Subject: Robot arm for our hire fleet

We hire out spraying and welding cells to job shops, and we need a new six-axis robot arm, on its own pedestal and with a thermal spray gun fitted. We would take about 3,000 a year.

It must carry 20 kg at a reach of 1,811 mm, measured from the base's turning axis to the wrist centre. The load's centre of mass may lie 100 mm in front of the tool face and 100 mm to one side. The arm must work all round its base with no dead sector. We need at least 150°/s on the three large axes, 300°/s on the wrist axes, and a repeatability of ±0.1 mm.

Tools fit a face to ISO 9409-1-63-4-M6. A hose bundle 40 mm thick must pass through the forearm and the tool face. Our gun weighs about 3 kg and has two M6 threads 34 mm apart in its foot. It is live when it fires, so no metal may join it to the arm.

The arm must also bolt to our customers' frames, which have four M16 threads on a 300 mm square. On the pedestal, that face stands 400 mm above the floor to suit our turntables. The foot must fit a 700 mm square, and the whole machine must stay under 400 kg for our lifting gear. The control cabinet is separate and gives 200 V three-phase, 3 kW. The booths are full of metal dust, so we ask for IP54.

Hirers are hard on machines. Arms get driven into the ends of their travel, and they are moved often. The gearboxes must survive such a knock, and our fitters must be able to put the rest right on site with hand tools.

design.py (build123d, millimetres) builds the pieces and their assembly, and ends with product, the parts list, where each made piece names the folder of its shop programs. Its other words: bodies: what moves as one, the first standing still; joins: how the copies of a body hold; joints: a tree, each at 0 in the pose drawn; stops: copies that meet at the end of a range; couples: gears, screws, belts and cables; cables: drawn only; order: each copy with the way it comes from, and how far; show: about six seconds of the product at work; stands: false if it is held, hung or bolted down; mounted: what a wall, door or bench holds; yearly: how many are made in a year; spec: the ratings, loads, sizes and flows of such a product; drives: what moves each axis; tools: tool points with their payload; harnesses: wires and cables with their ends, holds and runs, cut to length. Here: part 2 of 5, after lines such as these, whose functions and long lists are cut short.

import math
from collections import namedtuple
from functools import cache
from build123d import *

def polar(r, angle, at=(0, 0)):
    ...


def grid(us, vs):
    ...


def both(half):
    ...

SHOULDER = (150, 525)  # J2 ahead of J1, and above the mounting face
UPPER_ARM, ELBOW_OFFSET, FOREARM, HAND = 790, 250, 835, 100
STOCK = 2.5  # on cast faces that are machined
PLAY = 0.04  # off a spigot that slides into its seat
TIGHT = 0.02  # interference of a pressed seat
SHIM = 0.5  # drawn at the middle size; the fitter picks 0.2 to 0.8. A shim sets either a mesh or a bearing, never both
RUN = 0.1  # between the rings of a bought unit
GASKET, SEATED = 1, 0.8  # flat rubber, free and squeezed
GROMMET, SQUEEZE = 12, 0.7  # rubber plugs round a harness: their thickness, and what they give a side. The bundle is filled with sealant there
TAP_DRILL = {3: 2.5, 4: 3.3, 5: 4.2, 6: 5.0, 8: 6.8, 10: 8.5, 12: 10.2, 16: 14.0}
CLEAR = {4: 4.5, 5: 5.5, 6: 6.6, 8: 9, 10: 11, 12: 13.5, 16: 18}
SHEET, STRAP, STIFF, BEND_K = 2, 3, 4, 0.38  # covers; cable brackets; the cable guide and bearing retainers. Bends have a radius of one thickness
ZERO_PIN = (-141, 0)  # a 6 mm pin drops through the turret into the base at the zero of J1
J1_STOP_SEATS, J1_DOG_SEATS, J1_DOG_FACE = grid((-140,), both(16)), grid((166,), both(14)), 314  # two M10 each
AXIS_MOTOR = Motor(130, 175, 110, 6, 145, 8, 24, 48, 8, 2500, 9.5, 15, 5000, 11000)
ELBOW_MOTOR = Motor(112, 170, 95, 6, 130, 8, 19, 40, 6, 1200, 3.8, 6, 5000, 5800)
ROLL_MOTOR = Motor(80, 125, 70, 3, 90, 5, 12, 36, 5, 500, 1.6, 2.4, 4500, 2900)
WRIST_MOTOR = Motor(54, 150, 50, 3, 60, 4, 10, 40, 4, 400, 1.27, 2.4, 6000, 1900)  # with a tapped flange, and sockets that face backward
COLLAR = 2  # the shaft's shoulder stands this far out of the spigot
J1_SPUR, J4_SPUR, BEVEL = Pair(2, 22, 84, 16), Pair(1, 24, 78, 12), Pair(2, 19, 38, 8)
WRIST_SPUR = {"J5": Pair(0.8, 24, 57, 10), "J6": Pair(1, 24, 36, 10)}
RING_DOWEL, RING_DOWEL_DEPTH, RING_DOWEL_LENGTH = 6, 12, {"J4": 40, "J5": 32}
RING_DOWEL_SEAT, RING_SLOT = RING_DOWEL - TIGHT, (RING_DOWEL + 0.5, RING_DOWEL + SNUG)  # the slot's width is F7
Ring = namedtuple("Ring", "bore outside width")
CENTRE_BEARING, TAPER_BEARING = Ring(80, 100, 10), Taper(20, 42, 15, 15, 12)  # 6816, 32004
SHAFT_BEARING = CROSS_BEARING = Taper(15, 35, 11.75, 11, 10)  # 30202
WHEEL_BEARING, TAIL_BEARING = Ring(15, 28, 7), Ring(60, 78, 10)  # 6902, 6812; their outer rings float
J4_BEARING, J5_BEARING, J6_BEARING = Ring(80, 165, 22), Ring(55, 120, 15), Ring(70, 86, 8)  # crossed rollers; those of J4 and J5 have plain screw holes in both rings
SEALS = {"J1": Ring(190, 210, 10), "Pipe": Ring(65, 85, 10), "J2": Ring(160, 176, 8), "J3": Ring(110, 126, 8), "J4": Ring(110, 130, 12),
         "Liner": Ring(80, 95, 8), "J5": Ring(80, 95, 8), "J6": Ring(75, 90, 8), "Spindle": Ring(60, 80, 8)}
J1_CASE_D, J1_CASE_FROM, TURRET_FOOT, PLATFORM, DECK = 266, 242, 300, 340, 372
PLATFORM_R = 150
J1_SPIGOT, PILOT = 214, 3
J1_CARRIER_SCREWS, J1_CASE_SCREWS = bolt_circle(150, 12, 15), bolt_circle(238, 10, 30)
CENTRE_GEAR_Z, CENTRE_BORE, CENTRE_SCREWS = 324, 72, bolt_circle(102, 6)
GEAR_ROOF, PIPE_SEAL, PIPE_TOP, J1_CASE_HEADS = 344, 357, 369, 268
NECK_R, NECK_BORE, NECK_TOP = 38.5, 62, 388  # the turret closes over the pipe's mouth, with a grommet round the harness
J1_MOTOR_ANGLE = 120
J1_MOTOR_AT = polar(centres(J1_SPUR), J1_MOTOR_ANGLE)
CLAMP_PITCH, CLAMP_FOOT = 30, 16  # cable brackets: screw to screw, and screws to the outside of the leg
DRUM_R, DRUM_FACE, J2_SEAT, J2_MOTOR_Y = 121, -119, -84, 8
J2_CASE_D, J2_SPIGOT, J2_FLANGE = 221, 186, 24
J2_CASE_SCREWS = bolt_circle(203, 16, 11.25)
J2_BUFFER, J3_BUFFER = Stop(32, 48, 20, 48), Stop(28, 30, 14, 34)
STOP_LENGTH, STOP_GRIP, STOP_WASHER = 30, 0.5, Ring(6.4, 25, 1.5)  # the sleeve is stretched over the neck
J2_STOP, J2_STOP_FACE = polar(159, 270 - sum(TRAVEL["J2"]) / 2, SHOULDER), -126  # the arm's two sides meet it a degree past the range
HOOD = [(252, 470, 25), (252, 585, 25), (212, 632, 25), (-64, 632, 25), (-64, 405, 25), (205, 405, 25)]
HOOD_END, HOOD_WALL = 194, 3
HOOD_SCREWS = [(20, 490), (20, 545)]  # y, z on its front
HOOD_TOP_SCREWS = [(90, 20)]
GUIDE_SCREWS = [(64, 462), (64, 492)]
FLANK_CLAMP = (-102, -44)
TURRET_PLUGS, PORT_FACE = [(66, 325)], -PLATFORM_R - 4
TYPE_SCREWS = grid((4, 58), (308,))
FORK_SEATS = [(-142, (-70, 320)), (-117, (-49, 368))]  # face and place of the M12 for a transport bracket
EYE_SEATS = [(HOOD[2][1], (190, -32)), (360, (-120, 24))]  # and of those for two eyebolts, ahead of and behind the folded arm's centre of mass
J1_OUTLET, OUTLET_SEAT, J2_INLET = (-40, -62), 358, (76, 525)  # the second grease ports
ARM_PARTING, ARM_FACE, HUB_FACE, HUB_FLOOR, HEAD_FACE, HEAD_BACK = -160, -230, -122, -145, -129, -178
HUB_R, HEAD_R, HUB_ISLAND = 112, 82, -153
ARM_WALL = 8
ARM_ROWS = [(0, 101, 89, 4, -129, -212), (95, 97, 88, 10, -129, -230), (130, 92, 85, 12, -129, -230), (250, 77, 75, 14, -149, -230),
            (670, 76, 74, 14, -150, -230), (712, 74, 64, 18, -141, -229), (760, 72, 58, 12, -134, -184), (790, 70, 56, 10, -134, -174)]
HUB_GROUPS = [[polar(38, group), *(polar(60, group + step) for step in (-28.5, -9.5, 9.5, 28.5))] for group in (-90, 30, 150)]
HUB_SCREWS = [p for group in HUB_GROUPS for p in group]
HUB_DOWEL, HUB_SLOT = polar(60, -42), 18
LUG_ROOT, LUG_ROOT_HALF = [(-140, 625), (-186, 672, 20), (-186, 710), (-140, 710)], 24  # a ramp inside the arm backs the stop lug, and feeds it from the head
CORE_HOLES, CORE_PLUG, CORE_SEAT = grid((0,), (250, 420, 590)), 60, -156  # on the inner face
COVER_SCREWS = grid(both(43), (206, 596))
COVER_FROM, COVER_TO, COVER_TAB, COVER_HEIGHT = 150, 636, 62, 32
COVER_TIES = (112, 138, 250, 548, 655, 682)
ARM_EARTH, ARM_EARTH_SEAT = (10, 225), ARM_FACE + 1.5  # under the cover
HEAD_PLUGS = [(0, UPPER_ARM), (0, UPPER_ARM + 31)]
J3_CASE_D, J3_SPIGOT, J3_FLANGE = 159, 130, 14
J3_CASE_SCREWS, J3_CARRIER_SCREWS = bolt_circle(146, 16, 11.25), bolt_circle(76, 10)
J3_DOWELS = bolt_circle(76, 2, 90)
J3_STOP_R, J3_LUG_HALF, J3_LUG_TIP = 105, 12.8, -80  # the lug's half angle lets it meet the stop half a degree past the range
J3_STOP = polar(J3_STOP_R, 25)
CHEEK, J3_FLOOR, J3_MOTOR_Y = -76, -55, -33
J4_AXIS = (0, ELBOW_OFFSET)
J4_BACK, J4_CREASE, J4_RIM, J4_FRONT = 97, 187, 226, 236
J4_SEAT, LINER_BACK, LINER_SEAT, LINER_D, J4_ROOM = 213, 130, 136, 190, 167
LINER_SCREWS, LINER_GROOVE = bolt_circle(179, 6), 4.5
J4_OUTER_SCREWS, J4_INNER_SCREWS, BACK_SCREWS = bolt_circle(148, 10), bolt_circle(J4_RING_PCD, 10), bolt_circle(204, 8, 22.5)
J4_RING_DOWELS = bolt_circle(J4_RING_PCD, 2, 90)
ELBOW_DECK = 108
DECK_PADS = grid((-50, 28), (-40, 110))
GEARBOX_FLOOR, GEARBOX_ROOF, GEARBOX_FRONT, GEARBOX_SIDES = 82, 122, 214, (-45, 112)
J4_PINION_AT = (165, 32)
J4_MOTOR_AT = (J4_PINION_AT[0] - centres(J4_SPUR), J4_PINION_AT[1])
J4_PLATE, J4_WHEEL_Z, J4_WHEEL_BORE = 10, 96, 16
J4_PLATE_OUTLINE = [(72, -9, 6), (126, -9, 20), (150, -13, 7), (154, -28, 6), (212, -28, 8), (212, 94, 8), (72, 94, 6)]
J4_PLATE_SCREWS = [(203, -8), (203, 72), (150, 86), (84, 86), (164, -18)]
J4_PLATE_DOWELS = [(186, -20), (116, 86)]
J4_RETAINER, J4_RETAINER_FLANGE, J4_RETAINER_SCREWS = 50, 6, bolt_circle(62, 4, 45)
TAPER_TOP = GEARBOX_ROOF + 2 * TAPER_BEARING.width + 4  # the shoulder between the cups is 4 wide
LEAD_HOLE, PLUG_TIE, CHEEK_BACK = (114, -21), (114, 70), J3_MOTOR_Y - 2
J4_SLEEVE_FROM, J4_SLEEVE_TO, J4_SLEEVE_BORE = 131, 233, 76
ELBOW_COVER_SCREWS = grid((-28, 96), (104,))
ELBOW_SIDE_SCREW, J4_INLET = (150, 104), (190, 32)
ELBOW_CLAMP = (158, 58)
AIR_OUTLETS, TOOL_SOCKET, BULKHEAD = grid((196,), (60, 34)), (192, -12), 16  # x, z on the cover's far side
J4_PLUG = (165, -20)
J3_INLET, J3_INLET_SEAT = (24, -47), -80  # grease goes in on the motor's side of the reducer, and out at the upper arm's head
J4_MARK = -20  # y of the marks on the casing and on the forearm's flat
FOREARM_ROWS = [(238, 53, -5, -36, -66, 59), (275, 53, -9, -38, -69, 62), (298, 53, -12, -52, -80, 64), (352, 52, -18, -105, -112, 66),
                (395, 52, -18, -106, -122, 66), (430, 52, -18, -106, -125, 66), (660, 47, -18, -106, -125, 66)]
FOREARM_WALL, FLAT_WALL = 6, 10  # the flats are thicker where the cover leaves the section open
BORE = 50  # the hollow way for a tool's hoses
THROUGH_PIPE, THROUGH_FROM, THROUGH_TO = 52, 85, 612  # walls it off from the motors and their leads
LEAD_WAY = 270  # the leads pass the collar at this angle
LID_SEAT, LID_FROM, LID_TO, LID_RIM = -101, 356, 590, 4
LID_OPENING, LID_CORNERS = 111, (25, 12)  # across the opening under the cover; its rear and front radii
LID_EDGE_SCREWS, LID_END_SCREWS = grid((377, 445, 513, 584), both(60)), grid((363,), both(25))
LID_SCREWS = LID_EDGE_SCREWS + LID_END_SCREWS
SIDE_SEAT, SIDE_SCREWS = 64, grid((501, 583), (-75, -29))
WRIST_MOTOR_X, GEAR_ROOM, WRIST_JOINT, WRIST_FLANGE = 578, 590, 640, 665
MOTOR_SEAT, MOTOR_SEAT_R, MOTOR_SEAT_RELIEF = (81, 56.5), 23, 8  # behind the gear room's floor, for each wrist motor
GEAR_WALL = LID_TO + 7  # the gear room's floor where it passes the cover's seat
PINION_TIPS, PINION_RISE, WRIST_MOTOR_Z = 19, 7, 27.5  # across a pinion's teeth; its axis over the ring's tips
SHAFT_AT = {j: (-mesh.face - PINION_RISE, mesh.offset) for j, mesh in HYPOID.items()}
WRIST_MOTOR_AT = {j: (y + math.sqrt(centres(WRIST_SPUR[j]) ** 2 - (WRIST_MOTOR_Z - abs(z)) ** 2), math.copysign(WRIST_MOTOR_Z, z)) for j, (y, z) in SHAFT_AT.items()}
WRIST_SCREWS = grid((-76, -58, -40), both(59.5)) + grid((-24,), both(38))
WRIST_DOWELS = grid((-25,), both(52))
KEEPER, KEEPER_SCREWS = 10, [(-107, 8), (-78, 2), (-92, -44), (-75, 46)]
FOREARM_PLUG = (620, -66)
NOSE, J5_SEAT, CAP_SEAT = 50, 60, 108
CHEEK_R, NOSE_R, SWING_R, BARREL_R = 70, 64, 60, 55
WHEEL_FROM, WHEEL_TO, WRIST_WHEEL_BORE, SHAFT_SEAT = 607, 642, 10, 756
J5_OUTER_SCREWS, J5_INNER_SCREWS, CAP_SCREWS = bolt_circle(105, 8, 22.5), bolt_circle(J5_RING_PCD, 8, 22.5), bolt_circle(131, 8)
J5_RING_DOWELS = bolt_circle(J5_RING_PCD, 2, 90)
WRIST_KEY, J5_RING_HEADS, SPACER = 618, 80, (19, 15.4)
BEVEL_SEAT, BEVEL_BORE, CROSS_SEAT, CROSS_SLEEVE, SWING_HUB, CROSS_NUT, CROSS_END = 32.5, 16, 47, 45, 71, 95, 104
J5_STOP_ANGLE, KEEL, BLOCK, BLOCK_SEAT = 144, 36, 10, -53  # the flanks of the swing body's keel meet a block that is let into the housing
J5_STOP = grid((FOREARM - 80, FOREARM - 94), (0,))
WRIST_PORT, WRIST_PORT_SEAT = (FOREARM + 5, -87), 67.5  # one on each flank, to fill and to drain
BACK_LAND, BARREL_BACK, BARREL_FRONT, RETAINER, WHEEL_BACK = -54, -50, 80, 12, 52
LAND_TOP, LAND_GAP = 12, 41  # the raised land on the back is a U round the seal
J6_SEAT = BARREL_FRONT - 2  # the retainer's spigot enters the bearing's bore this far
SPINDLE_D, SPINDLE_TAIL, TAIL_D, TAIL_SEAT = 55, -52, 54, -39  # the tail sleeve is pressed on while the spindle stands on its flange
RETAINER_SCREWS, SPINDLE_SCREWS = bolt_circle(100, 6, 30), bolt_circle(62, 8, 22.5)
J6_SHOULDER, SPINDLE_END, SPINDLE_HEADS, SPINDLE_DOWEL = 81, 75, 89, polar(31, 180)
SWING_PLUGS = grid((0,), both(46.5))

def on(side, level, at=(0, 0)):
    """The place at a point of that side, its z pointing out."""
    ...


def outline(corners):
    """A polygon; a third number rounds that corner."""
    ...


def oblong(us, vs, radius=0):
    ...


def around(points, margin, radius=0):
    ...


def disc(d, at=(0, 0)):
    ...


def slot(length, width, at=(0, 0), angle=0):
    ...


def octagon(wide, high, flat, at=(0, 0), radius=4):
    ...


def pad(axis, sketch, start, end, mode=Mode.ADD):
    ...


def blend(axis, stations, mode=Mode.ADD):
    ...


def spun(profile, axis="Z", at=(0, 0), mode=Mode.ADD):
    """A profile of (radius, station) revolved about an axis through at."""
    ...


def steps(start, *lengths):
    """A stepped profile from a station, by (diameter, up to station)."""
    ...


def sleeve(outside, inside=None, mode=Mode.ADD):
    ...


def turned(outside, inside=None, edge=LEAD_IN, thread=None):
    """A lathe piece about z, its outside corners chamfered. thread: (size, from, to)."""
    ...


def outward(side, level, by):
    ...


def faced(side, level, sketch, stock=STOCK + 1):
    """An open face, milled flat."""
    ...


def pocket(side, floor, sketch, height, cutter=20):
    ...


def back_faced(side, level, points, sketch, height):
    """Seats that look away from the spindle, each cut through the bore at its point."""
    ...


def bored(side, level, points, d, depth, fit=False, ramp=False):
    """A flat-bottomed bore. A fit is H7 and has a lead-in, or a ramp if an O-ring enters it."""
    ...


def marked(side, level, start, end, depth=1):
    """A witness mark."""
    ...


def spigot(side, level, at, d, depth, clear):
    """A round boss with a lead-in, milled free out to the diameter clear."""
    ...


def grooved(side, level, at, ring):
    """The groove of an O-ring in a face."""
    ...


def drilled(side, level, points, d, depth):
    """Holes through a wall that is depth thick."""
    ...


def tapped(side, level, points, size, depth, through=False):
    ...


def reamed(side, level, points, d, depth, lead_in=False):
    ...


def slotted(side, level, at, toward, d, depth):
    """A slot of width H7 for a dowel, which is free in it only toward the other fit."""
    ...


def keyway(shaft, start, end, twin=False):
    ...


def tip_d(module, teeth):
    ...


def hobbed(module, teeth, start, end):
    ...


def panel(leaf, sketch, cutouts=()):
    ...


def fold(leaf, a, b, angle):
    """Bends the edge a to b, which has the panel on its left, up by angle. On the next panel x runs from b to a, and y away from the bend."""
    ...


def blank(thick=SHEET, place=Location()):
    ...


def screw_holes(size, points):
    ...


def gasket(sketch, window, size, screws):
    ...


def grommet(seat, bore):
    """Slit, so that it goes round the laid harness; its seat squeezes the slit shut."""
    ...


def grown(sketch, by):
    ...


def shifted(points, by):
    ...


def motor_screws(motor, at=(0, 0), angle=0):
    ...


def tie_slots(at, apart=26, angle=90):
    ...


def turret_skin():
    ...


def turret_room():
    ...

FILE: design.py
def make_turret():
    middle = [(0, 0)]
    with BuildPart() as turret:
        add(turret_skin())
        add(turret_room(), mode=Mode.SUBTRACT)
        faced("-Z", TURRET_FOOT, disc(2 * PLATFORM_R + 4))
        bored("-Z", TURRET_FOOT, middle, J1_SPIGOT, 10, fit=True, ramp=True)
        bored("-Z", GEAR_ROOF, middle, CENTRE_BEARING.outside, CENTRE_BEARING.width, fit=True)
        bored("-Z", GEAR_ROOF + CENTRE_BEARING.width, middle, 94, PIPE_SEAL - GEAR_ROOF - CENTRE_BEARING.width)
        bored("-Z", PIPE_SEAL, middle, SEALS["Pipe"].outside, SEALS["Pipe"].width, fit=True)
        bored("-Z", PIPE_SEAL + SEALS["Pipe"].width, middle, SEALS["Pipe"].bore + 1, 4)
        tapped("-Z", TURRET_FOOT, J1_CASE_SCREWS, 12, 21)
        reamed("-Z", TURRET_FOOT, [ZERO_PIN], 6, PLATFORM - TURRET_FOOT)
        bored("-Z", J1_DOG_FACE - 2, J1_DOG_SEATS, 24, 2)
        tapped("-Z", J1_DOG_FACE, J1_DOG_SEATS, 10, 18)
        pocket("+Z", DECK, Pos(*J1_MOTOR_AT) * Rot(0, 0, J1_MOTOR_ANGLE) * oblong((-66.5, 69), both(69), 18), STOCK + 1)
        pocket("+Z", DECK, oblong((-132, -70), (-62, -26), 12), STOCK + 1)
        bored("+Z", DECK, [J1_MOTOR_AT], AXIS_MOTOR.spigot, AXIS_MOTOR.pilot + 1, fit=True)
        bored("+Z", DECK - AXIS_MOTOR.pilot - 1, [J1_MOTOR_AT], 56, 50)
        grooved("+Z", DECK, J1_MOTOR_AT, "Motor")
        bored("+Z", NECK_TOP, middle, NECK_BORE, GROMMET)
        bored("+Z", OUTLET_SEAT + 2, [J1_OUTLET], 18, 2)
        tapped("+Z", OUTLET_SEAT, [J1_OUTLET], 8, OUTLET_SEAT - GEAR_ROOF, through=True)
        tapped("+Z", DECK, motor_screws(AXIS_MOTOR, J1_MOTOR_AT, J1_MOTOR_ANGLE), 8, 15)
        tapped("+Z", DECK, shifted(grid(both(CLAMP_PITCH / 2), (0,)), FLANK_CLAMP), 6, 12)
        bored("-Y", DRUM_FACE - STOCK, [SHOULDER], 2 * DRUM_R + 4, STOCK)
        bored("-Y", DRUM_FACE, [SHOULDER], J2_CASE_D + 3, J2_SEAT - DRUM_FACE)
        bored("-Y", J2_SEAT, [SHOULDER], J2_SPIGOT, 26, fit=True, ramp=True)
        tapped("-Y", J2_SEAT, shifted(J2_CASE_SCREWS, SHOULDER), 10, 19)
        bored("-Y", J2_STOP_FACE, [J2_STOP], J2_BUFFER.shank, J2_BUFFER.socket, fit=True)
        tapped("-Y", J2_STOP_FACE + J2_BUFFER.socket, [J2_STOP], 6, 12)
        marked("-Y", DRUM_FACE, *[polar(r, 0, SHOULDER) for r in (HUB_R, DRUM_R)], 2)
        pocket("-Y", PORT_FACE, around(TURRET_PLUGS + TYPE_SCREWS, 24, 12), STOCK + 1)
        tapped("-Y", PORT_FACE, TURRET_PLUGS, 8, 12)
        drilled("-Y", PORT_FACE + 12, TURRET_PLUGS, TAP_DRILL[8], 82)
        tapped("-Y", PORT_FACE, TYPE_SCREWS, 4, 8)
        for level, at in FORK_SEATS:
            tapped("-Y", level, [at], 12, 16)
        for level, at in EYE_SEATS:
            bored("+Z", level, [at], 31, 2)
            tapped("+Z", level - 2, [at], 12, 22)
        pocket("+Y", J2_MOTOR_Y, oblong((44, 228), (440, 604), 12), STOCK + 1)
        bored("+Y", J2_MOTOR_Y, [SHOULDER], AXIS_MOTOR.spigot, 26, fit=True)
        grooved("+Y", J2_MOTOR_Y, SHOULDER, "Motor")
        tapped("+Y", J2_MOTOR_Y, [*motor_screws(AXIS_MOTOR, SHOULDER), J2_INLET], 8, 15)
        drilled("+Y", J2_MOTOR_Y - 15, [J2_INLET], TAP_DRILL[8], 26)
        tapped("+Y", J2_MOTOR_Y, GUIDE_SCREWS, 6, 12)
        tapped("+X", HOOD[0][0] - HOOD_WALL - 0.5, HOOD_SCREWS, 5, 10)
        tapped("+Z", HOOD[2][1] - HOOD_WALL - 0.5, HOOD_TOP_SCREWS, 5, 10)
    return turret.part


def make_cable_guide():
    """An arch over the harness, screwed beside the J2 motor."""
    top, span, back, front = 552, 78, -76, 10
    with BuildPart() as guide:
        leg = outline([(-24, 446, 5), (76, 446, 5), (76, 506, 5), (front, 506, 5), (front, top), (back, top), (back, top - 20, 5), (-24, top - 40, 5)])
        far = panel(blank(STIFF, on("-Y", J2_MOTOR_Y + STIFF)), leg, screw_holes(6, GUIDE_SCREWS) + tie_slots((0, 470)))
        roof = panel(fold(far, (front, top), (back, top), 90), outline([(0, 0), (front - back, 0), (front - back, 30), (62, span - 14), (62, span), (0, span)]))
        panel(fold(roof, (62, span), (0, span), 90), outline([(0, 0), (62, 0), (62, 78, 5), (0, 78, 5)]), tie_slots((26, 64)))
    return guide.part


def make_j1_grommet():
    return grommet(disc(NECK_BORE), 27)


def make_type_plate():
    with BuildPart() as plate:
        panel(blank(), oblong((-6, 68), (TURRET_FOOT - 5, TURRET_FOOT + 15), 2), screw_holes(4, TYPE_SCREWS))
    return plate.part


def stop_post(stop):
    with BuildPart() as post:
        turned([*steps(-stop.socket, (stop.shank - PLAY, -2)), (stop.neck / 2 + 2, -2), *steps(0, (stop.neck, STOP_LENGTH))])
        drilled("+Z", STOP_LENGTH, [(0, 0)], CLEAR[6], STOP_LENGTH + stop.socket)
    return post.part


def stop_sleeve(stop):
    return washer(Ring(stop.neck - STOP_GRIP, stop.sleeve, STOP_LENGTH))


def make_j2_stop_post():
    return stop_post(J2_BUFFER)


def make_j2_stop_sleeve():
    return stop_sleeve(J2_BUFFER)


def make_stop_buffer():
    return stop_post(J3_BUFFER)


def make_j3_stop_sleeve():
    return stop_sleeve(J3_BUFFER)


# ================================================================ upper arm
def arm_section(half, edge, chamfer, inner, outer, wall=0):
    right = [(half - wall - 1, inner - wall, 4), (half - wall, ARM_PARTING), (edge - wall, outer + wall + 0.7 * chamfer, 4), (edge - wall - chamfer, outer + wall, 4)]
    if wall:
        right.pop(1)
    return outline(right + [(-x, *rest) for x, *rest in right[::-1]])


@cache
def upper_arm_skin():
    head = (0, UPPER_ARM)
    with BuildPart() as skin:
        blend("Z", [(z, arm_section(*row)) for z, *row in ARM_ROWS])
        spun([(0, HUB_FACE + STOCK), (HUB_R - 1, HUB_FACE + STOCK), (HUB_R, ARM_PARTING), (HUB_R - 0.2, -167, 4), (99, -170, 4), (88, -211, 4), (0, -211)], "Y")
        spun([(0, HEAD_FACE + STOCK), (HEAD_R - 1, HEAD_FACE + STOCK), (HEAD_R, ARM_PARTING), (60, HEAD_BACK, 12), (0, HEAD_BACK)], "Y", head)
        lug = lambda less: outline([(*polar(r, -90 + way * (J3_LUG_HALF - less / 2), head), 3) for r, way in ((J3_STOP_R - 13 + less, -1), (J3_STOP_R + 16 - less, -1), (J3_STOP_R + 16 - less, 1), (J3_STOP_R - 13 + less, 1))])
        blend("Y", [(-152, lug(-1)), (J3_LUG_TIP, lug(1))])  # meets the elbow's stop
        well = lambda r, top: outline([(-r, top, 14), (-r, -r, r - 1), (r, -r, r - 1), (r, top, 14)])
        blend("Y", [(HUB_ISLAND - STOCK, well(75, 77)), (ARM_FACE - 2, well(80, 88))], Mode.SUBTRACT)
        pad("X", outline([(-214, -66), (-190, -30, 30), (-190, 56, 20), (ARM_FACE - 2, 84), (ARM_FACE - 2, -66)]), 30, HUB_R, Mode.SUBTRACT)  # the well's front wall is lower
        for side in (1, -1):  # shoulders beside the harness
            blend("Y", [(ARM_PARTING - 4, oblong((26 * side, 69 * side), (700, 788), 6)), (ARM_FACE + 2, oblong((32 * side, 52 * side), (706, 738), 6))])
        blend("Y", [(y, oblong(both(12 + more), (UPPER_ARM + 65 - more, UPPER_ARM + 95), 3)) for y, more in ((-164, 0), (-182, 2))], Mode.SUBTRACT)  # label seat
    return skin.part


@cache
def upper_arm_room():
    with BuildPart() as room:
        blend("Z", [(z, arm_section(*row, ARM_WALL)) for z, *row in [(118, *ARM_ROWS[2][1:]), *ARM_ROWS[3:5], (700, *ARM_ROWS[5][1:])]])
        for p in CORE_HOLES:
            spun([(0, -170), (28, -170), (28, ARM_PARTING), (26, -115), (0, -115)], "Y", p)
        for p in [*COVER_SCREWS, ARM_EARTH]:
            pad("Y", disc(22, p), ARM_FACE, ARM_FACE + 22, Mode.SUBTRACT)
        pad("X", outline(LUG_ROOT), *both(LUG_ROOT_HALF), Mode.SUBTRACT)
    return room.part


def make_upper_arm():
    head = (0, UPPER_ARM)
    with BuildPart() as arm:
        add(upper_arm_skin())
        add(upper_arm_room(), mode=Mode.SUBTRACT)
        pad("Z", oblong(both(11), (ARM_PARTING - 6, ARM_PARTING + 14)), -HUB_R - 0.5, -HUB_R + 6)  # the gate is ground back to this pad
        bored("+Y", HUB_FACE + STOCK, [(0, 0)], 2 * HUB_R + 4, STOCK)
        bored("+Y", HUB_FACE, [(0, 0)], SEALS["J2"].bore, PILOT, fit=True)
        grooved("+Y", HUB_FACE - PILOT, (0, 0), "Hub")
        bored("+Y", CORE_SEAT + 13, CORE_HOLES, CORE_PLUG, 13)
        drilled("+Y", HUB_FACE - PILOT, HUB_SCREWS, CLEAR[10], HUB_FACE - HUB_FLOOR)
        slotted("+Y", HUB_FACE - PILOT, HUB_DOWEL, (0, 0), 10, HUB_SLOT)
        tapped("+Y", HUB_FACE - PILOT, [(0, 0)], 8, HUB_FACE - PILOT - HUB_ISLAND, through=True)
        bored("+Y", HEAD_FACE + STOCK, [head], 2 * HEAD_R + 4, STOCK)
        bored("+Y", HEAD_FACE, [head], J3_SPIGOT, 12, fit=True, ramp=True)
        bored("+Y", HEAD_FACE - 12, [head], 112, 25)
        tapped("+Y", HEAD_FACE, shifted(J3_CASE_SCREWS, head), 6, 13)
        marked("+Y", HUB_FACE, (HUB_R - 8, 0), (HUB_R, 0), 2)
        marked("+Y", J3_LUG_TIP, *[(0, UPPER_ARM - J3_STOP_R + end) for end in (-15, 12)], 2)
        bored("-Y", HUB_ISLAND - STOCK, [(0, 0)], 146, STOCK)
        bored("-Y", HUB_ISLAND, [HUB_DOWEL], CLEAR[10], HUB_FACE - PILOT - HUB_SLOT - HUB_ISLAND + 0.5)
        for group in HUB_GROUPS:
            pocket("-Y", HUB_FLOOR, grown(outline(group), 10.5), HUB_FLOOR - HUB_ISLAND, cutter=16)
        bored("-Y", ARM_FACE, [ARM_EARTH], 16, ARM_EARTH_SEAT - ARM_FACE)
        tapped("-Y", ARM_EARTH_SEAT, [ARM_EARTH], 5, 11)
        tapped("-Y", ARM_FACE, COVER_SCREWS, 8, 16)
        tapped("-Y", HEAD_BACK, HEAD_PLUGS, 8, 12, through=True)
    return arm.part


def make_arm_cover():
    """A hat section over the harness, with a tie plate at each end."""
    crown, tab, length = 20, 38, COVER_TO - COVER_FROM
    low, high = COVER_FROM - COVER_TAB, COVER_TO + COVER_TAB
    wall, brim = COVER_HEIGHT - 4 * STRAP, crown + 3 * STRAP
    right = [(tab, low, 5), (tab, COVER_FROM - 5, 5), (crown, COVER_FROM - 5), (crown, COVER_TO + 5), (tab, COVER_TO + 5, 5), (tab, high, 5)]
    with BuildPart() as cover:
        top = panel(blank(STRAP, Pos(0, 0, COVER_HEIGHT - STRAP)), outline(right + [(-x, *rest) for x, *rest in right[::-1]]),
                    [s for z in COVER_TIES for s in tie_slots((0, z))] + [disc(4, p) for p in grid(both(30), (low + 9, high - 9))])
        for a, b in (((crown, COVER_FROM), (crown, COVER_TO)), ((-crown, COVER_TO), (-crown, COVER_FROM))):
            side = panel(fold(top, a, b, -90), oblong((0, length), (0, wall)))
            screws = [(abs(z - b[1]), x - brim) for x, z in COVER_SCREWS if x > 0]
            spare = [disc(6, (u + math.copysign(19, length / 2 - u), v)) for u, v in screws]
            panel(fold(side, (length, wall), (0, wall), 90), outline([(0, 0), (length, 0), (length, 25, 6), (0, 25, 6)]), screw_holes(8, screws) + spare)
    return cover.part


# ================================================================ elbow
@cache
def elbow_casing_skin():
    back, (near, far) = J4_BACK - STOCK, GEARBOX_SIDES
    with BuildPart() as skin:
        blend("X", [(back, octagon(103, 108, 42, J4_AXIS)), (J4_CREASE, octagon(103, 108, 42, J4_AXIS)), *[(x, octagon(85, 87, 35, J4_AXIS)) for x in (J4_RIM, J4_FRONT + STOCK)]])
        pad("X", outline([(-103, 225), (-103, 122, 10), (-70, 84), (60, 84), (103, 150), (103, 225)]), back, J4_CREASE)  # flanks
        pad("Y", outline([(-86, 80, 10), (-86, -36, 50), (-36, -82, 50), (92, -82, 24), (178, 14, 20), (178, 100), (60, 100)]), CHEEK - STOCK, CHEEK_BACK)
        pad("Y", around([(0, 0)], 60, 12), J3_MOTOR_Y - 4, J3_MOTOR_Y + STOCK)  # J3 motor seat
        pad("X", outline([(CHEEK + 1, 70), (CHEEK + 1, 82), (-52, ELBOW_DECK, 8), (140, ELBOW_DECK, 8), (140, 84, 3), (131, 84, 3), (131, ELBOW_DECK - 9, 4), (-36, ELBOW_DECK - 9, 6), (-36, 70)]), -84, back + 5)
        pad("Z", oblong((70, GEARBOX_FRONT), (near, far), 8), GEARBOX_FLOOR - STOCK, GEARBOX_ROOF + 9)
        pad("Z", oblong((150, GEARBOX_FRONT), (near, far), 8), GEARBOX_ROOF, 168)
        pad("X", oblong((34, 104), (132, 166), 5), GEARBOX_FRONT - 5, GEARBOX_FRONT + 16)  # equipment pad
        for p in DECK_PADS:
            spun([(0, ELBOW_DECK - 15), (11, ELBOW_DECK - 15), (11, ELBOW_DECK + 4 + STOCK), (0, ELBOW_DECK + 4 + STOCK)], "Z", p)
        pad("Y", oblong((103, 123), (128, 170), 5), -106, -100)
        blend("X", [(48, oblong((-66, -50), (99, 106), 2)), (back + 2, oblong((-100, -50), (116, 140), 4))])  # a rib from the deck to the flank
        blend("Y", [(-104, oblong((129, 169), (118, 210), 5)), (-72, oblong((131, 167), (124, 178), 5))], Mode.SUBTRACT)
    return skin.part


def lead_hole():
    return around([(0, 0)], 12, 8)


@cache
def elbow_casing_room():
    with BuildPart() as room:
        spun([(0, 80), (92, 80), (92, LINER_SEAT - 3), (79, LINER_SEAT - 3), (79, J4_SEAT - 3), (57, J4_SEAT - 3), (57, 250), (0, 250)], "X", J4_AXIS)
        spun([(0, -90), (16, -90), (16, J3_FLOOR + 3), (44, J3_FLOOR + 3), (44, -20), (0, -20)], "Y")
        spun([(0, 70), (39, 70), (39, GEARBOX_ROOF - 3), (15, GEARBOX_ROOF - 3), (15, 195), (0, 195)], "Z", J4_PINION_AT)  # passes the pinion's teeth, 26 across
        pad("Z", slot(70, 34, (J4_MOTOR_AT[0] + 18, J4_MOTOR_AT[1])), 70, GEARBOX_ROOF - 3)
        pad("Z", Pos(*LEAD_HOLE) * lead_hole(), 70, 190)
        pad("Y", outline([(72, -70, 6), (87, -70, 8), (160, 12, 6), (72, 12, 6)]), CHEEK + 14, J3_MOTOR_Y)
        pad("Y", oblong((108, 200), (133, 158), 8), 64, 120)
        pad("X", oblong((-62, -18), (102, 150), 10), 104, 180)
    return room.part


def make_elbow_casing():
    j4, middle = [J4_AXIS], [(0, 0)]
    with BuildPart() as casing:
        add(elbow_casing_skin())
        add(elbow_casing_room(), mode=Mode.SUBTRACT)
        pocket("-Y", CHEEK, outline([(-100, -96, 12), (192, -96, 12), (192, 86, 12), (88, 86, 4), (88, 104, 12), (-100, 104, 12)]), STOCK + 1)
        bored("-Y", CHEEK, middle, SEALS["J3"].bore, PILOT, fit=True)
        bored("-Y", CHEEK + PILOT, middle, 40, 22)
        grooved("-Y", CHEEK + PILOT, (0, 0), "Carrier")
        drilled("-Y", CHEEK + PILOT, J3_CARRIER_SCREWS, CLEAR[8], 22)
        for at in J3_DOWELS:
            slotted("-Y", CHEEK + PILOT, at, (0, 0), 8, J3_FLOOR - CHEEK - PILOT + 0.5)
        bored("-Y", CHEEK, [J3_STOP], J3_BUFFER.shank, J3_BUFFER.socket, fit=True)
        tapped("-Y", CHEEK + J3_BUFFER.socket, [J3_STOP], 6, CHEEK_BACK - CHEEK - J3_BUFFER.socket, through=True)
        tapped("-Y", CHEEK, [(112, -2)], 6, 14, through=True)  # for a hose clip
        marked("-Y", CHEEK, (0, -70), (0, -82), 2)
        tapped("-Y", CHEEK, shifted(grid((0,), both(CLAMP_PITCH / 2)), ELBOW_CLAMP), 6, 12)
        tapped("-Y", -106, grid((113,), (139, 159)), 6, 8)  # equipment pad: two M6, 8 deep
        pocket("+Y", J3_MOTOR_Y, around(middle, 64, 12), STOCK + 1)
        bored("+Y", J3_MOTOR_Y, middle, ELBOW_MOTOR.spigot, J3_MOTOR_Y - J3_FLOOR, fit=True)
        grooved("+Y", J3_MOTOR_Y, (0, 0), "J3 motor")
        tapped("+Y", J3_MOTOR_Y, motor_screws(ELBOW_MOTOR), 8, 17)
        tapped("+Y", CHEEK_BACK, [PLUG_TIE], 5, 10)
        pocket("-X", J4_BACK, oblong(both(116), (ELBOW_OFFSET - 106, ELBOW_OFFSET + 120), 12), STOCK + 1)
        bored("-X", J4_BACK, j4, LINER_D + 1, LINER_SEAT - J4_BACK)
        bored("-X", LINER_SEAT, j4, J4_ROOM, J4_SEAT - J4_BEARING.width - LINER_SEAT, fit=True, ramp=True)
        bored("-X", J4_SEAT - J4_BEARING.width, j4, J4_BEARING.outside, J4_BEARING.width, fit=True)
        tapped("-X", J4_BACK, shifted(BACK_SCREWS, J4_AXIS), 5, 12)
        tapped("-X", LINER_SEAT, shifted(LINER_SCREWS, J4_AXIS), 5, 12)
        tapped("-X", J4_SEAT, shifted(J4_OUTER_SCREWS, J4_AXIS), 5, 10)
        faced("+X", J4_FRONT, oblong(both(88), (ELBOW_OFFSET - 88, ELBOW_OFFSET + 88)))
        bored("+X", J4_FRONT, j4, SEALS["J4"].outside, SEALS["J4"].width, fit=True)
        bored("+X", J4_FRONT - SEALS["J4"].width, j4, 126, 15)
        marked("+X", J4_FRONT, (J4_MARK, ELBOW_OFFSET + 67), (J4_MARK, ELBOW_OFFSET + 80))
        pocket("-Z", GEARBOX_FLOOR, outline([(58, -14, 12), (150, -14, 4), (150, -32, 12), (228, -32, 12), (228, 126, 12), (58, 126, 12)]), STOCK + 1)
        bored("-Z", GEARBOX_FLOOR, [J4_PINION_AT], 84, GEARBOX_ROOF - GEARBOX_FLOOR)
        bored("-Z", GEARBOX_ROOF, [J4_PINION_AT], J4_RETAINER, TAPER_TOP + 1 - GEARBOX_ROOF, fit=True)
        bored("-Z", J3_INLET_SEAT - 2, [J3_INLET], 16, 2)
        tapped("-Z", J3_INLET_SEAT, [J3_INLET], 8, 12)
        drilled("-Z", J3_INLET_SEAT + 12, [J3_INLET], TAP_DRILL[8], 30)
        reamed("-Z", GEARBOX_FLOOR, J4_PLATE_DOWELS, 5, 8)
        tapped("-Z", GEARBOX_FLOOR, J4_PLATE_SCREWS, 6, 12)
        tapped("-Z", GEARBOX_ROOF, shifted(J4_RETAINER_SCREWS, J4_PINION_AT), 5, 12)
        for p in DECK_PADS:
            bored("+Z", ELBOW_DECK + 4 + STOCK, [p], 26, STOCK)
        tapped("+Z", ELBOW_DECK + 4, DECK_PADS, 6, 8)
        tapped("+Z", ELBOW_OFFSET + 108, [J4_PLUG], 6, 28, through=True)
        tapped("+X", GEARBOX_FRONT, ELBOW_COVER_SCREWS, 5, 12)
        tapped("+Y", GEARBOX_SIDES[1], [ELBOW_SIDE_SCREW], 5, 12)
    return casing.part

def make_elbow_cover():
    """A box round the J4 motor's leads, open to the rear."""
    near, far = GEARBOX_SIDES[0] + 1, GEARBOX_SIDES[1] - SHEET
    low, high, deep = -60, 116, 80
    with BuildPart() as cover:
        shape = [(near, low + 4), (near + 4, low + 4), (near + 4, low), (far - 4, low), (far - 4, low + 4), (far, low + 4), (far, high), (near + 4, high, 5), (near + 4, 20), (near, 20)]
        front = panel(blank(), outline(shape), screw_holes(5, ELBOW_COVER_SCREWS))
        panel(fold(front, (near + 4, low), (far - 4, low), -90), oblong((0, far - near - 8), (0, deep)))
        panel(fold(front, (far, low + 4), (far, high), -90), outline([(0, 0), (high - low - 4, 0), (high - low - 4, deep), (0, deep, 8)]),
              [disc(CLEAR[size], (high - z, GEARBOX_FRONT - SHEET - x)) for size, places in ((12, AIR_OUTLETS), (16, [TOOL_SOCKET]), (5, [ELBOW_SIDE_SCREW])) for x, z in places])
        panel(fold(front, (near, 20), (near, low + 4), -90), outline([(0, 0), (16 - low, 0), (16 - low, 26), (8, deep), (0, deep)]))
    return cover.part


def rear_outline():
    return octagon(101, 102, 42)


def make_rear_cover():
    with BuildPart() as cover:
        panel(blank(), rear_outline(), [disc(THROUGH_PIPE + 2)] + screw_holes(5, BACK_SCREWS))
    return cover.part


def make_rear_gasket():
    return gasket(rear_outline(), disc(LINER_D), 5, BACK_SCREWS)


def make_lead_grommet():
    return grommet(lead_hole(), 11.5)


# ================================================================ forearm
def forearm_section(crown, crease, edge, bulge, half, wall=0):
    upper = [(crown - 2 - wall, 24 - wall / 2, 16), (crease - wall / 3, half - wall, 6), (edge + wall / 2, half - wall, 4), (bulge + wall + (edge - bulge) / 5, 34 - wall / 3, 30)]
    return outline([(crown - wall, 0, 60), *upper, (bulge + wall, 0, 60), *[(y, -z, r) for y, z, r in upper[::-1]]])


@cache
def forearm_body(wall=0):
    with BuildPart() as body:
        blend("X", [(x, forearm_section(*row, wall)) for x, *row in FOREARM_ROWS])
    return body.part


@cache
def forearm_skin():
    with BuildPart() as skin:
        add(forearm_body())
        spun([(0, J4_SEAT - STOCK), (57.5, J4_SEAT - STOCK), (57.5, J4_FRONT + 2), (44, J4_FRONT + 14), (0, J4_FRONT + 14)], "X")
        pad("Z", outline([(610, 70), (616, 6, 30), (632, -14, 6), (WRIST_JOINT + STOCK, -14), (WRIST_JOINT + STOCK, -140), (700, -140), (700, 70)]), -80, 80, Mode.SUBTRACT)
        pad("Y", oblong((LID_FROM + STOCK, LID_TO - STOCK), both(80)), -140, LID_SEAT - STOCK, Mode.SUBTRACT)
    return skin.part


def lid_opening():
    upper = [(x, LID_OPENING / 2, r) for x, r in zip((LID_FROM + 14, WRIST_MOTOR_X - STOCK), LID_CORNERS)]
    return outline(upper + [(x, -z, r) for x, z, r in upper[::-1]])


def side_opening():
    return oblong((511, 555), (-70, -34), 7)


@cache
def forearm_room():
    with BuildPart() as room:
        add(forearm_body(FOREARM_WALL))
        pad("Z", outline([(262, 60), (262, LID_SEAT + 9), (WRIST_MOTOR_X - STOCK, LID_SEAT + 9), (WRIST_MOTOR_X - STOCK, -24), (600, -24), (600, 60)]), -80, 80, Mode.INTERSECT)
        pad("Y", lid_opening(), LID_SEAT - 12, LID_SEAT + 14)
        for z in both(FOREARM_ROWS[-1][-1] - FLAT_WALL):
            pad("Z", oblong((LID_FROM - 11, LID_TO + 2), (LID_SEAT, -20), 7), z, 1.2 * z, Mode.SUBTRACT)
        pad("X", disc(J4_SLEEVE_BORE), 190, 280)
        pad("X", disc(BORE - 6), 590, 660)
        pad("X", oblong((-104, -41), both(36), 10), GEAR_WALL + 3, 660)
    return room.part


def make_forearm():
    motors = list(WRIST_MOTOR_AT.values())
    gear_room = [(-31, 54, 7), (-115, 54, 26), (-115, -30, 12), (-93, -54, 7), (-31, -54, 7)]
    with BuildPart() as forearm:
        add(forearm_skin())
        add(forearm_room(), mode=Mode.SUBTRACT)
        pocket("-Y", LID_SEAT + SEATED, oblong((LID_FROM, LID_TO), both(82), 11), 27)
        tapped("-Y", LID_SEAT + SEATED, LID_SCREWS, 4, 10)
        faced("-X", J4_SEAT, disc(120))
        spigot("-X", J4_SEAT, (0, 0), SEALS["J4"].bore, J4_FRONT + 1.5 - J4_SEAT, 152)
        bored("-X", J4_SEAT, [(0, 0)], J4_BEARING.bore, J4_SLEEVE_TO - J4_SEAT, fit=True)
        tapped("-X", J4_SEAT, J4_INNER_SCREWS, 5, 14)
        reamed("-X", J4_SEAT, J4_RING_DOWELS, RING_DOWEL_SEAT, RING_DOWEL_DEPTH, lead_in=True)
        faced("+X", WRIST_JOINT, oblong((-128, -10), both(68)))
        pocket("+X", GEAR_WALL, outline(gear_room), WRIST_JOINT - GEAR_WALL, cutter=12)
        pocket("+X", GEAR_ROOM, oblong((-93, -31.5), both(53.5), 7), GEAR_WALL - GEAR_ROOM, cutter=12)
        bored("+X", WRIST_JOINT, [(0, 0)], THROUGH_PIPE + RUN, WRIST_JOINT - WRIST_MOTOR_X + STOCK + 1, fit=True)
        bored("+X", GEAR_ROOM, motors, WRIST_MOTOR.spigot, GEAR_ROOM - WRIST_MOTOR_X + STOCK + 1, fit=True)
        back_faced("+X", WRIST_MOTOR_X, motors, oblong(*[both(size / 2) for size in MOTOR_SEAT], MOTOR_SEAT_R), MOTOR_SEAT_RELIEF)
        drilled("+X", GEAR_ROOM, [p for m in motors for p in motor_screws(WRIST_MOTOR, m)], CLEAR[WRIST_MOTOR.screw], GEAR_ROOM - WRIST_MOTOR_X)
        tapped("+X", WRIST_JOINT, WRIST_SCREWS, 5, 12)
        reamed("+X", WRIST_JOINT, WRIST_DOWELS, 5, 8)
        for side in ("+Z", "-Z"):
            seat = outward(side, 0, SIDE_SEAT)
            pocket(side, seat, around(SIDE_SCREWS, 8.5, 7), 2.5, cutter=12)
            pocket(side, outward(side, seat, -9), side_opening(), 9, cutter=12)
            tapped(side, seat, SIDE_SCREWS, 4, 10)
        tapped("+Z", FOREARM_ROWS[-1][-1], [FOREARM_PLUG], 8, 12, through=True)
        marked("+Z", FOREARM_ROWS[0][-1] + 1, *grid((FOREARM_ROWS[0][0], FOREARM_ROWS[0][0] + 10), (J4_MARK,)), 2)
    return forearm.part


@cache
def forearm_cover_skin():
    with BuildPart() as skin:
        add(forearm_body())
        blend("Y", [(y, oblong((LID_FROM + less, LID_TO - less), both(66.5 - less), 5)) for y, less in ((LID_SEAT + 1.5, 0.6), (-130, 1.6))], Mode.INTERSECT)
        blend("Y", [(LID_SEAT + 2, oblong((385, 578), both(52), 12)), (-108, oblong((395, 576), both(44), 12)), (-116, oblong((425, 574), both(26), 12))], Mode.SUBTRACT)
    return skin.part


def make_forearm_cover():
    with BuildPart() as cover:
        add(forearm_cover_skin())
        faced("+Y", LID_SEAT, oblong((LID_FROM, LID_TO), both(68)))
        bored("-Y", LID_SEAT - LID_RIM - 12, LID_EDGE_SCREWS, 13, 12)
        bored("-Y", LID_SEAT - LID_RIM - 12, LID_END_SCREWS, 9, 12)
        drilled("-Y", LID_SEAT - LID_RIM, LID_SCREWS, CLEAR[4], LID_RIM)
    return cover.part


def make_cover_gasket():
    return gasket(oblong((LID_FROM + 1, LID_TO - 1), both(65.5), 5), lid_opening(), 4, LID_SCREWS)


def make_side_gasket():
    return gasket(around(SIDE_SCREWS, 7.5, 6), side_opening(), 4, SIDE_SCREWS)


def make_through_pipe():
    with BuildPart() as pipe:
        sleeve(*[steps(0, (d, THROUGH_TO - THROUGH_FROM)) for d in (THROUGH_PIPE, BORE)])
    return pipe.part


def make_pipe_collar():
    """Carries the rear of the through pipe, and closes the motor bay round the leads."""
    with BuildPart() as collar:
        way_out = Rot(0, 0, LEAD_WAY) * oblong((0, J4_SLEEVE_BORE), both(6))
        panel(blank(GROMMET), disc(J4_SLEEVE_BORE + 2 * SQUEEZE), [disc(THROUGH_PIPE - 2 * SQUEEZE), way_out])
    return collar.part


def make_side_plate():
    with BuildPart() as plate:
        panel(blank(), around(SIDE_SCREWS, 7.5, 6), screw_holes(4, SIDE_SCREWS))
    return plate.part


# ================================================================ wrist
def wrist_section(inner, half, shoulder=-106, bulge=-124):
    upper = [(inner, half, 4), (shoulder, half, 4), (bulge + 4, 33, 30)]
    return outline([*upper, (bulge, 0, 60), *[(y, -z, r) for y, z, r in upper[::-1]]])


@cache
def wrist_housing_skin():
    centre = (FOREARM, 0)
    keel = lambda inner, half: oblong((-100, inner), both(half), 10)
    with BuildPart() as skin:
        pad("X", wrist_section(-15, 67, -107, -126), WRIST_JOINT - STOCK, WRIST_FLANGE)
        blend("X", [(WRIST_FLANGE - 2, wrist_section(-84, 63)), (FOREARM - 24, wrist_section(-80, 60, -104))])
        blend("X", [(WRIST_FLANGE - 2, keel(-31, 53)), (728, keel(-NOSE - 1, 50)), (FOREARM - 30, keel(-NOSE - 1, 48))])
        blend("X", [(FOREARM - 76, oblong((-102, -72), both(48), 4)), (FOREARM - 18, oblong((-106, -68), both(66.5), 4))])  # flares into the cheek
        for z in both(47):  # ribs beside the hose way
            pad("Z", outline([(WRIST_FLANGE - 2, -16), (735, -NOSE - 2), (735, -70), (WRIST_FLANGE - 2, -70)]), z - 3, z + 3)
        spun([(0, -NOSE + STOCK), (NOSE_R, -NOSE + STOCK), (NOSE_R + 0.5, -66), (CHEEK_R - 1, -67, 2), (CHEEK_R, -CAP_SEAT - STOCK), (0, -CAP_SEAT - STOCK)], "Y", centre)
        pad("Y", disc(2 * CHEEK_R - 4, centre), -140, -CAP_SEAT - STOCK, Mode.SUBTRACT)
        pad("X", disc(BORE + 4), WRIST_JOINT - 10, 740, Mode.SUBTRACT)
    return skin.part


@cache
def wrist_housing_room():
    with BuildPart() as room:
        spun([(0, -40), (41, -40), (41, -J5_SEAT - 3), (57, -J5_SEAT - 3), (57, -120), (0, -120)], "Y", (FOREARM, 0))
        pad("X", oblong((-112, -60), both(40), 12), WRIST_JOINT + 18, SHAFT_SEAT - 30)
        pad("X", oblong((-67, -42), both(34), 10), WRIST_JOINT - 12, WRIST_FLANGE + 8)
    return room.part


def block_outline():
    """Two flanks lie along the swing body's keel at the ends of its swing."""
    slant = math.radians(180 - J5_STOP_ANGLE)
    side = [(FOREARM - r, (r * math.sin(slant) - KEEL) / math.cos(slant), 4) for r in (67, 84)] + [(FOREARM - 102, 10, 4)]
    return outline(side + [(x, -z, r) for x, z, r in side[::-1]])


def make_j5_stop_block():
    with BuildPart() as block:
        pad("Z", block_outline(), 0, BLOCK)
        drilled("+Z", BLOCK, J5_STOP, CLEAR[6], BLOCK)
    return block.part


def make_wrist_housing():
    centre, shafts = [(FOREARM, 0)], list(SHAFT_AT.values())
    with BuildPart() as housing:
        add(wrist_housing_skin())
        add(wrist_housing_room(), mode=Mode.SUBTRACT)
        bored("-Y", -CAP_SEAT - 20, centre, 2 * CHEEK_R + 2, 20)
        bored("-Y", -CAP_SEAT, centre, J5_BEARING.outside + 2, CAP_SEAT - J5_SEAT - J5_BEARING.width, fit=True)
        bored("-Y", -J5_SEAT - J5_BEARING.width, centre, J5_BEARING.outside, J5_BEARING.width, fit=True)
        tapped("-Y", -CAP_SEAT, shifted(CAP_SCREWS, centre[0]), 4, 9)
        bored("+Y", -NOSE + STOCK, centre, 2 * NOSE_R + 18, STOCK)
        bored("+Y", -NOSE, centre, SEALS["J5"].outside, SEALS["J5"].width, fit=True)
        bored("+Y", -NOSE - SEALS["J5"].width, centre, 89, 6)
        tapped("+Y", -NOSE, shifted(J5_OUTER_SCREWS, centre[0]), 5, J5_SEAT - NOSE, through=True)
        pocket("+Y", BLOCK_SEAT, grown(block_outline(), 0.2), 4, cutter=6)
        tapped("+Y", BLOCK_SEAT, J5_STOP, 6, 12)
        marked("+Y", -NOSE, (FOREARM, NOSE_R - 4), (FOREARM, NOSE_R), 3)
        faced("-X", WRIST_JOINT, oblong((-128, -10), both(68)))
        bored("-X", WRIST_JOINT, shafts, SHAFT_BEARING.outside, SHAFT_SEAT - WRIST_JOINT, fit=True)
        drilled("-X", SHAFT_SEAT, shafts, PINION_TIPS + 2, 33)
        drilled("-X", WRIST_JOINT, WRIST_SCREWS, CLEAR[5], WRIST_FLANGE - WRIST_JOINT)
        reamed("-X", WRIST_JOINT, WRIST_DOWELS[1:], 5, 9)
        slotted("-X", WRIST_JOINT, *WRIST_DOWELS, 5, 9)
        tapped("-X", WRIST_JOINT, KEEPER_SCREWS, 5, 12)
        for side in ("+Z", "-Z"):
            bored(side, outward(side, 0, CHEEK_R), [WRIST_PORT], 15, CHEEK_R - WRIST_PORT_SEAT)
            tapped(side, outward(side, 0, WRIST_PORT_SEAT), [WRIST_PORT], 6, 7, through=True)
    return housing.part


def make_wrist_cap():
    with BuildPart() as cap:
        turned([*steps(-3, (J5_BEARING.outside + 2 - 2 * RUN, 0), (2 * CHEEK_R, 3.5)), (65, 9), (52, 13), (28, 16)], [(54, -3), (54, 3), (28, 10), (0, 10), (0, 16)])
        bored("+Z", 12, CAP_SCREWS, 10, 9)
        drilled("+Z", 3, CAP_SCREWS, CLEAR[4], 3)
    return cap.part


@cache
def swing_body_skin():
    base = -NOSE + 1
    with BuildPart() as skin:
        spun([(0, BARREL_BACK - STOCK), (BARREL_R - 1, BARREL_BACK - STOCK, 8), (BARREL_R, 0), (BARREL_R, BARREL_FRONT + STOCK), (0, BARREL_FRONT + STOCK)], "X")
        spun([(0, base - STOCK), (SWING_R, base - STOCK), (SWING_R, -34, 10), (BARREL_R - 2, -4), (0, -4)], "Y")
        pad("Z", oblong((0, BARREL_FRONT + STOCK), (base - STOCK, -30)), -KEEL, KEEL)
        blend("Z", [(z, oblong(both(half), (base - STOCK, end), 2)) for z, half, end in ((44, 16, -8), (NOSE_R - 1, 14, -12))])  # carries the witness mark
        pad("Z", oblong((BARREL_BACK - STOCK, 100), (base - STOCK, 80)), -80, 80, Mode.INTERSECT)
        land = [(LAND_TOP, 52.5, 3), (-22, 52.5, 12), (base - STOCK, 30, 0)]
        pad("X", outline(land + [(y, -z, r) for y, z, r in land[::-1]]), BACK_LAND - STOCK, -14)
        spun([(0, base), (43, base), (43, -J5_SEAT - STOCK), (30, -J5_SEAT - STOCK), (30, -SWING_HUB - STOCK), (0, -SWING_HUB - STOCK)], "Y")
    return skin.part


@cache
def swing_body_room():
    with BuildPart() as room:
        spun([(0, -65), (34, -65), (34, -25.5), (42, -25.5, 4), (42, 62, 4), (38, 66), (38, 95), (0, 95)], "X")
        pad("X", slot(97, 14, angle=90), -24, -12)  # meets the grease ports
        spun([(0, -20), (25, -20), (25, -43, 2), (10, -43), (10, -80), (0, -80)], "Y")
    return room.part


def make_swing_body():
    middle, hub, floor, seal = [(0, 0)], -SWING_HUB, J6_SEAT - J6_BEARING.width - SHIM, SEALS["Spindle"]
    stripper = TAIL_SEAT + TAIL_BEARING.width + 0.5  # this shoulder strips the tail sleeve when the spindle is pushed out
    back = [(-LAND_GAP, LAND_GAP, 34), (LAND_TOP - 1, LAND_GAP, 2), (LAND_TOP - 1, 70, 11), (70, 70, 11)]
    with BuildPart() as body:
        add(swing_body_skin())
        add(swing_body_room(), mode=Mode.SUBTRACT)
        faced("+X", BARREL_FRONT, around(middle, BARREL_R + 2))
        bored("+X", BARREL_FRONT, middle, J6_BEARING.outside, BARREL_FRONT - floor, fit=True)
        bored("+X", floor, middle, J6_SHOULDER, 9)
        tapped("+X", BARREL_FRONT, RETAINER_SCREWS, 4, 10)
        faced("-Y", hub, disc(64))
        spigot("-Y", hub, (0, 0), J5_BEARING.bore - PLAY, SWING_HUB - J5_SEAT, 98)
        spigot("-Y", -J5_SEAT, (0, 0), SEALS["J5"].bore, J5_SEAT - NOSE + 1, 176)
        bored("-Y", hub, middle, CROSS_SLEEVE, -hub - CROSS_SEAT, fit=True)
        bored("-Y", -CROSS_SEAT, middle, 30, 5)
        tapped("-Y", -J5_SEAT, J5_INNER_SCREWS, 5, 11.5)
        reamed("-Y", -J5_SEAT, J5_RING_DOWELS, RING_DOWEL_SEAT, RING_DOWEL_DEPTH, lead_in=True)
        marked("-Y", 1 - NOSE, (0, NOSE_R - 5), (0, NOSE_R - 1), 3)
        faced("-X", BACK_LAND, oblong(both(56), both(56)))
        pocket("-X", BARREL_BACK, outline(back + [(y, -z, r) for y, z, r in back[::-1]]), BARREL_BACK - BACK_LAND)
        bored("-X", BARREL_BACK, middle, seal.outside, seal.width, fit=True)
        bored("-X", BARREL_BACK + seal.width, middle, TAIL_BEARING.outside, stripper - BARREL_BACK - seal.width, fit=True)
        bored("-X", stripper, middle, 73, 4)
        tapped("-X", BACK_LAND, SWING_PLUGS, 6, 10)
        drilled("-X", BACK_LAND + 10, SWING_PLUGS, TAP_DRILL[6], 21)
        tapped("-X", BACK_LAND, grid((-42,), both(27)), 5, 8)  # for a hose guide
    return body.part


# ================================================================ made drive pieces
def motor_pinion(motor, pair):
    length = motor.reach - motor.pilot - COLLAR + 0.5
    teeth_from = length - pair.width - 2
    with BuildPart() as pinion:
        turned(steps(0, (pair.module * (pair.pinion - 3), teeth_from), (tip_d(pair.module, pair.pinion), length)), steps(0, (motor.shaft, length)))
        keyway(motor.shaft, 0, length)
        hobbed(pair.module, pair.pinion, teeth_from, length)
    return pinion.part


def make_j1_pinion():
    return motor_pinion(AXIS_MOTOR, J1_SPUR)


def make_j4_pinion():
    return motor_pinion(ROLL_MOTOR, J4_SPUR)


def make_j5_pinion():
    return motor_pinion(WRIST_MOTOR, WRIST_SPUR["J5"])


def make_wrist_pinion():
    return motor_pinion(WRIST_MOTOR, WRIST_SPUR["J6"])


def make_centre_gear():
    width, shoulder = J1_SPUR.width, GEAR_ROOF - CENTRE_GEAR_Z
    top = shoulder + CENTRE_BEARING.width
    with BuildPart() as gear:
        turned(steps(0, (tip_d(J1_SPUR.module, J1_SPUR.wheel), width), (86, shoulder), (CENTRE_BEARING.bore + TIGHT, top)), steps(0, (CENTRE_BORE, top)))
        bored("+Z", width, CENTRE_SCREWS, 11, 7)
        drilled("+Z", width - 7, CENTRE_SCREWS, CLEAR[6], width - 7)
        hobbed(J1_SPUR.module, J1_SPUR.wheel, 0, width)
    return gear.part


def make_j4_wheel():
    length = GEARBOX_ROOF - J4_WHEEL_Z
    with BuildPart() as wheel:
        turned(steps(0, (tip_d(J4_SPUR.module, J4_SPUR.wheel), J4_SPUR.width), (26, length)), steps(0, (J4_WHEEL_BORE, length)))
        keyway(J4_WHEEL_BORE, 0, length)
        hobbed(J4_SPUR.module, J4_SPUR.wheel, 0, J4_SPUR.width)
    return wheel.part


def spur_wheel(pair):
    length = WHEEL_TO - WHEEL_FROM
    with BuildPart() as wheel:
        turned(steps(0, (tip_d(pair.module, pair.wheel), pair.width), (SPACER[0], length)), steps(0, (WRIST_WHEEL_BORE, length)), edge=0.3)
        keyway(WRIST_WHEEL_BORE, 0, length)
        hobbed(pair.module, pair.wheel, 0, pair.width)
    return wheel.part


def make_j5_wheel():
    return spur_wheel(WRIST_SPUR["J5"])


def make_wrist_wheel():
    return spur_wheel(WRIST_SPUR["J6"])


def make_j3_load_ring():
    """Spreads the carrier screws' pull over the aluminium."""
    with BuildPart() as ring:
        panel(blank(STIFF), disc(ELBOW_MOTOR.spigot - 1), [disc(58)] + screw_holes(8, J3_CARRIER_SCREWS))
    return ring.part


def make_j4_motor_plate():
    with BuildPart() as plate:
        pad("Z", outline(J4_PLATE_OUTLINE), 0, J4_PLATE)
        bored("-Z", 0, [J4_MOTOR_AT], ROLL_MOTOR.spigot, ROLL_MOTOR.pilot + 1, fit=True)
        bored("-Z", ROLL_MOTOR.pilot + 1, [J4_MOTOR_AT], 30, J4_PLATE - ROLL_MOTOR.pilot - 0.5)
        tapped("-Z", 0, motor_screws(ROLL_MOTOR, J4_MOTOR_AT), 5, J4_PLATE, through=True)
        tapped("-Z", 0, [J4_INLET], 6, J4_PLATE, through=True)
        drilled("-Z", 0, J4_PLATE_SCREWS, CLEAR[6], J4_PLATE)
        reamed("-Z", 0, J4_PLATE_DOWELS[1:], 5, J4_PLATE + 0.5)
        slotted("-Z", 0, *J4_PLATE_DOWELS, 5, J4_PLATE + 0.5)
    return plate.part


def cup_seats(bearing, start, low, high, end, shoulder):
    """The bore of a sleeve for two taper rollers, the backs of whose cones lie at low and high."""
    return steps(start, (bearing.outside, low + bearing.width), (shoulder, high - bearing.width), (bearing.outside, end))
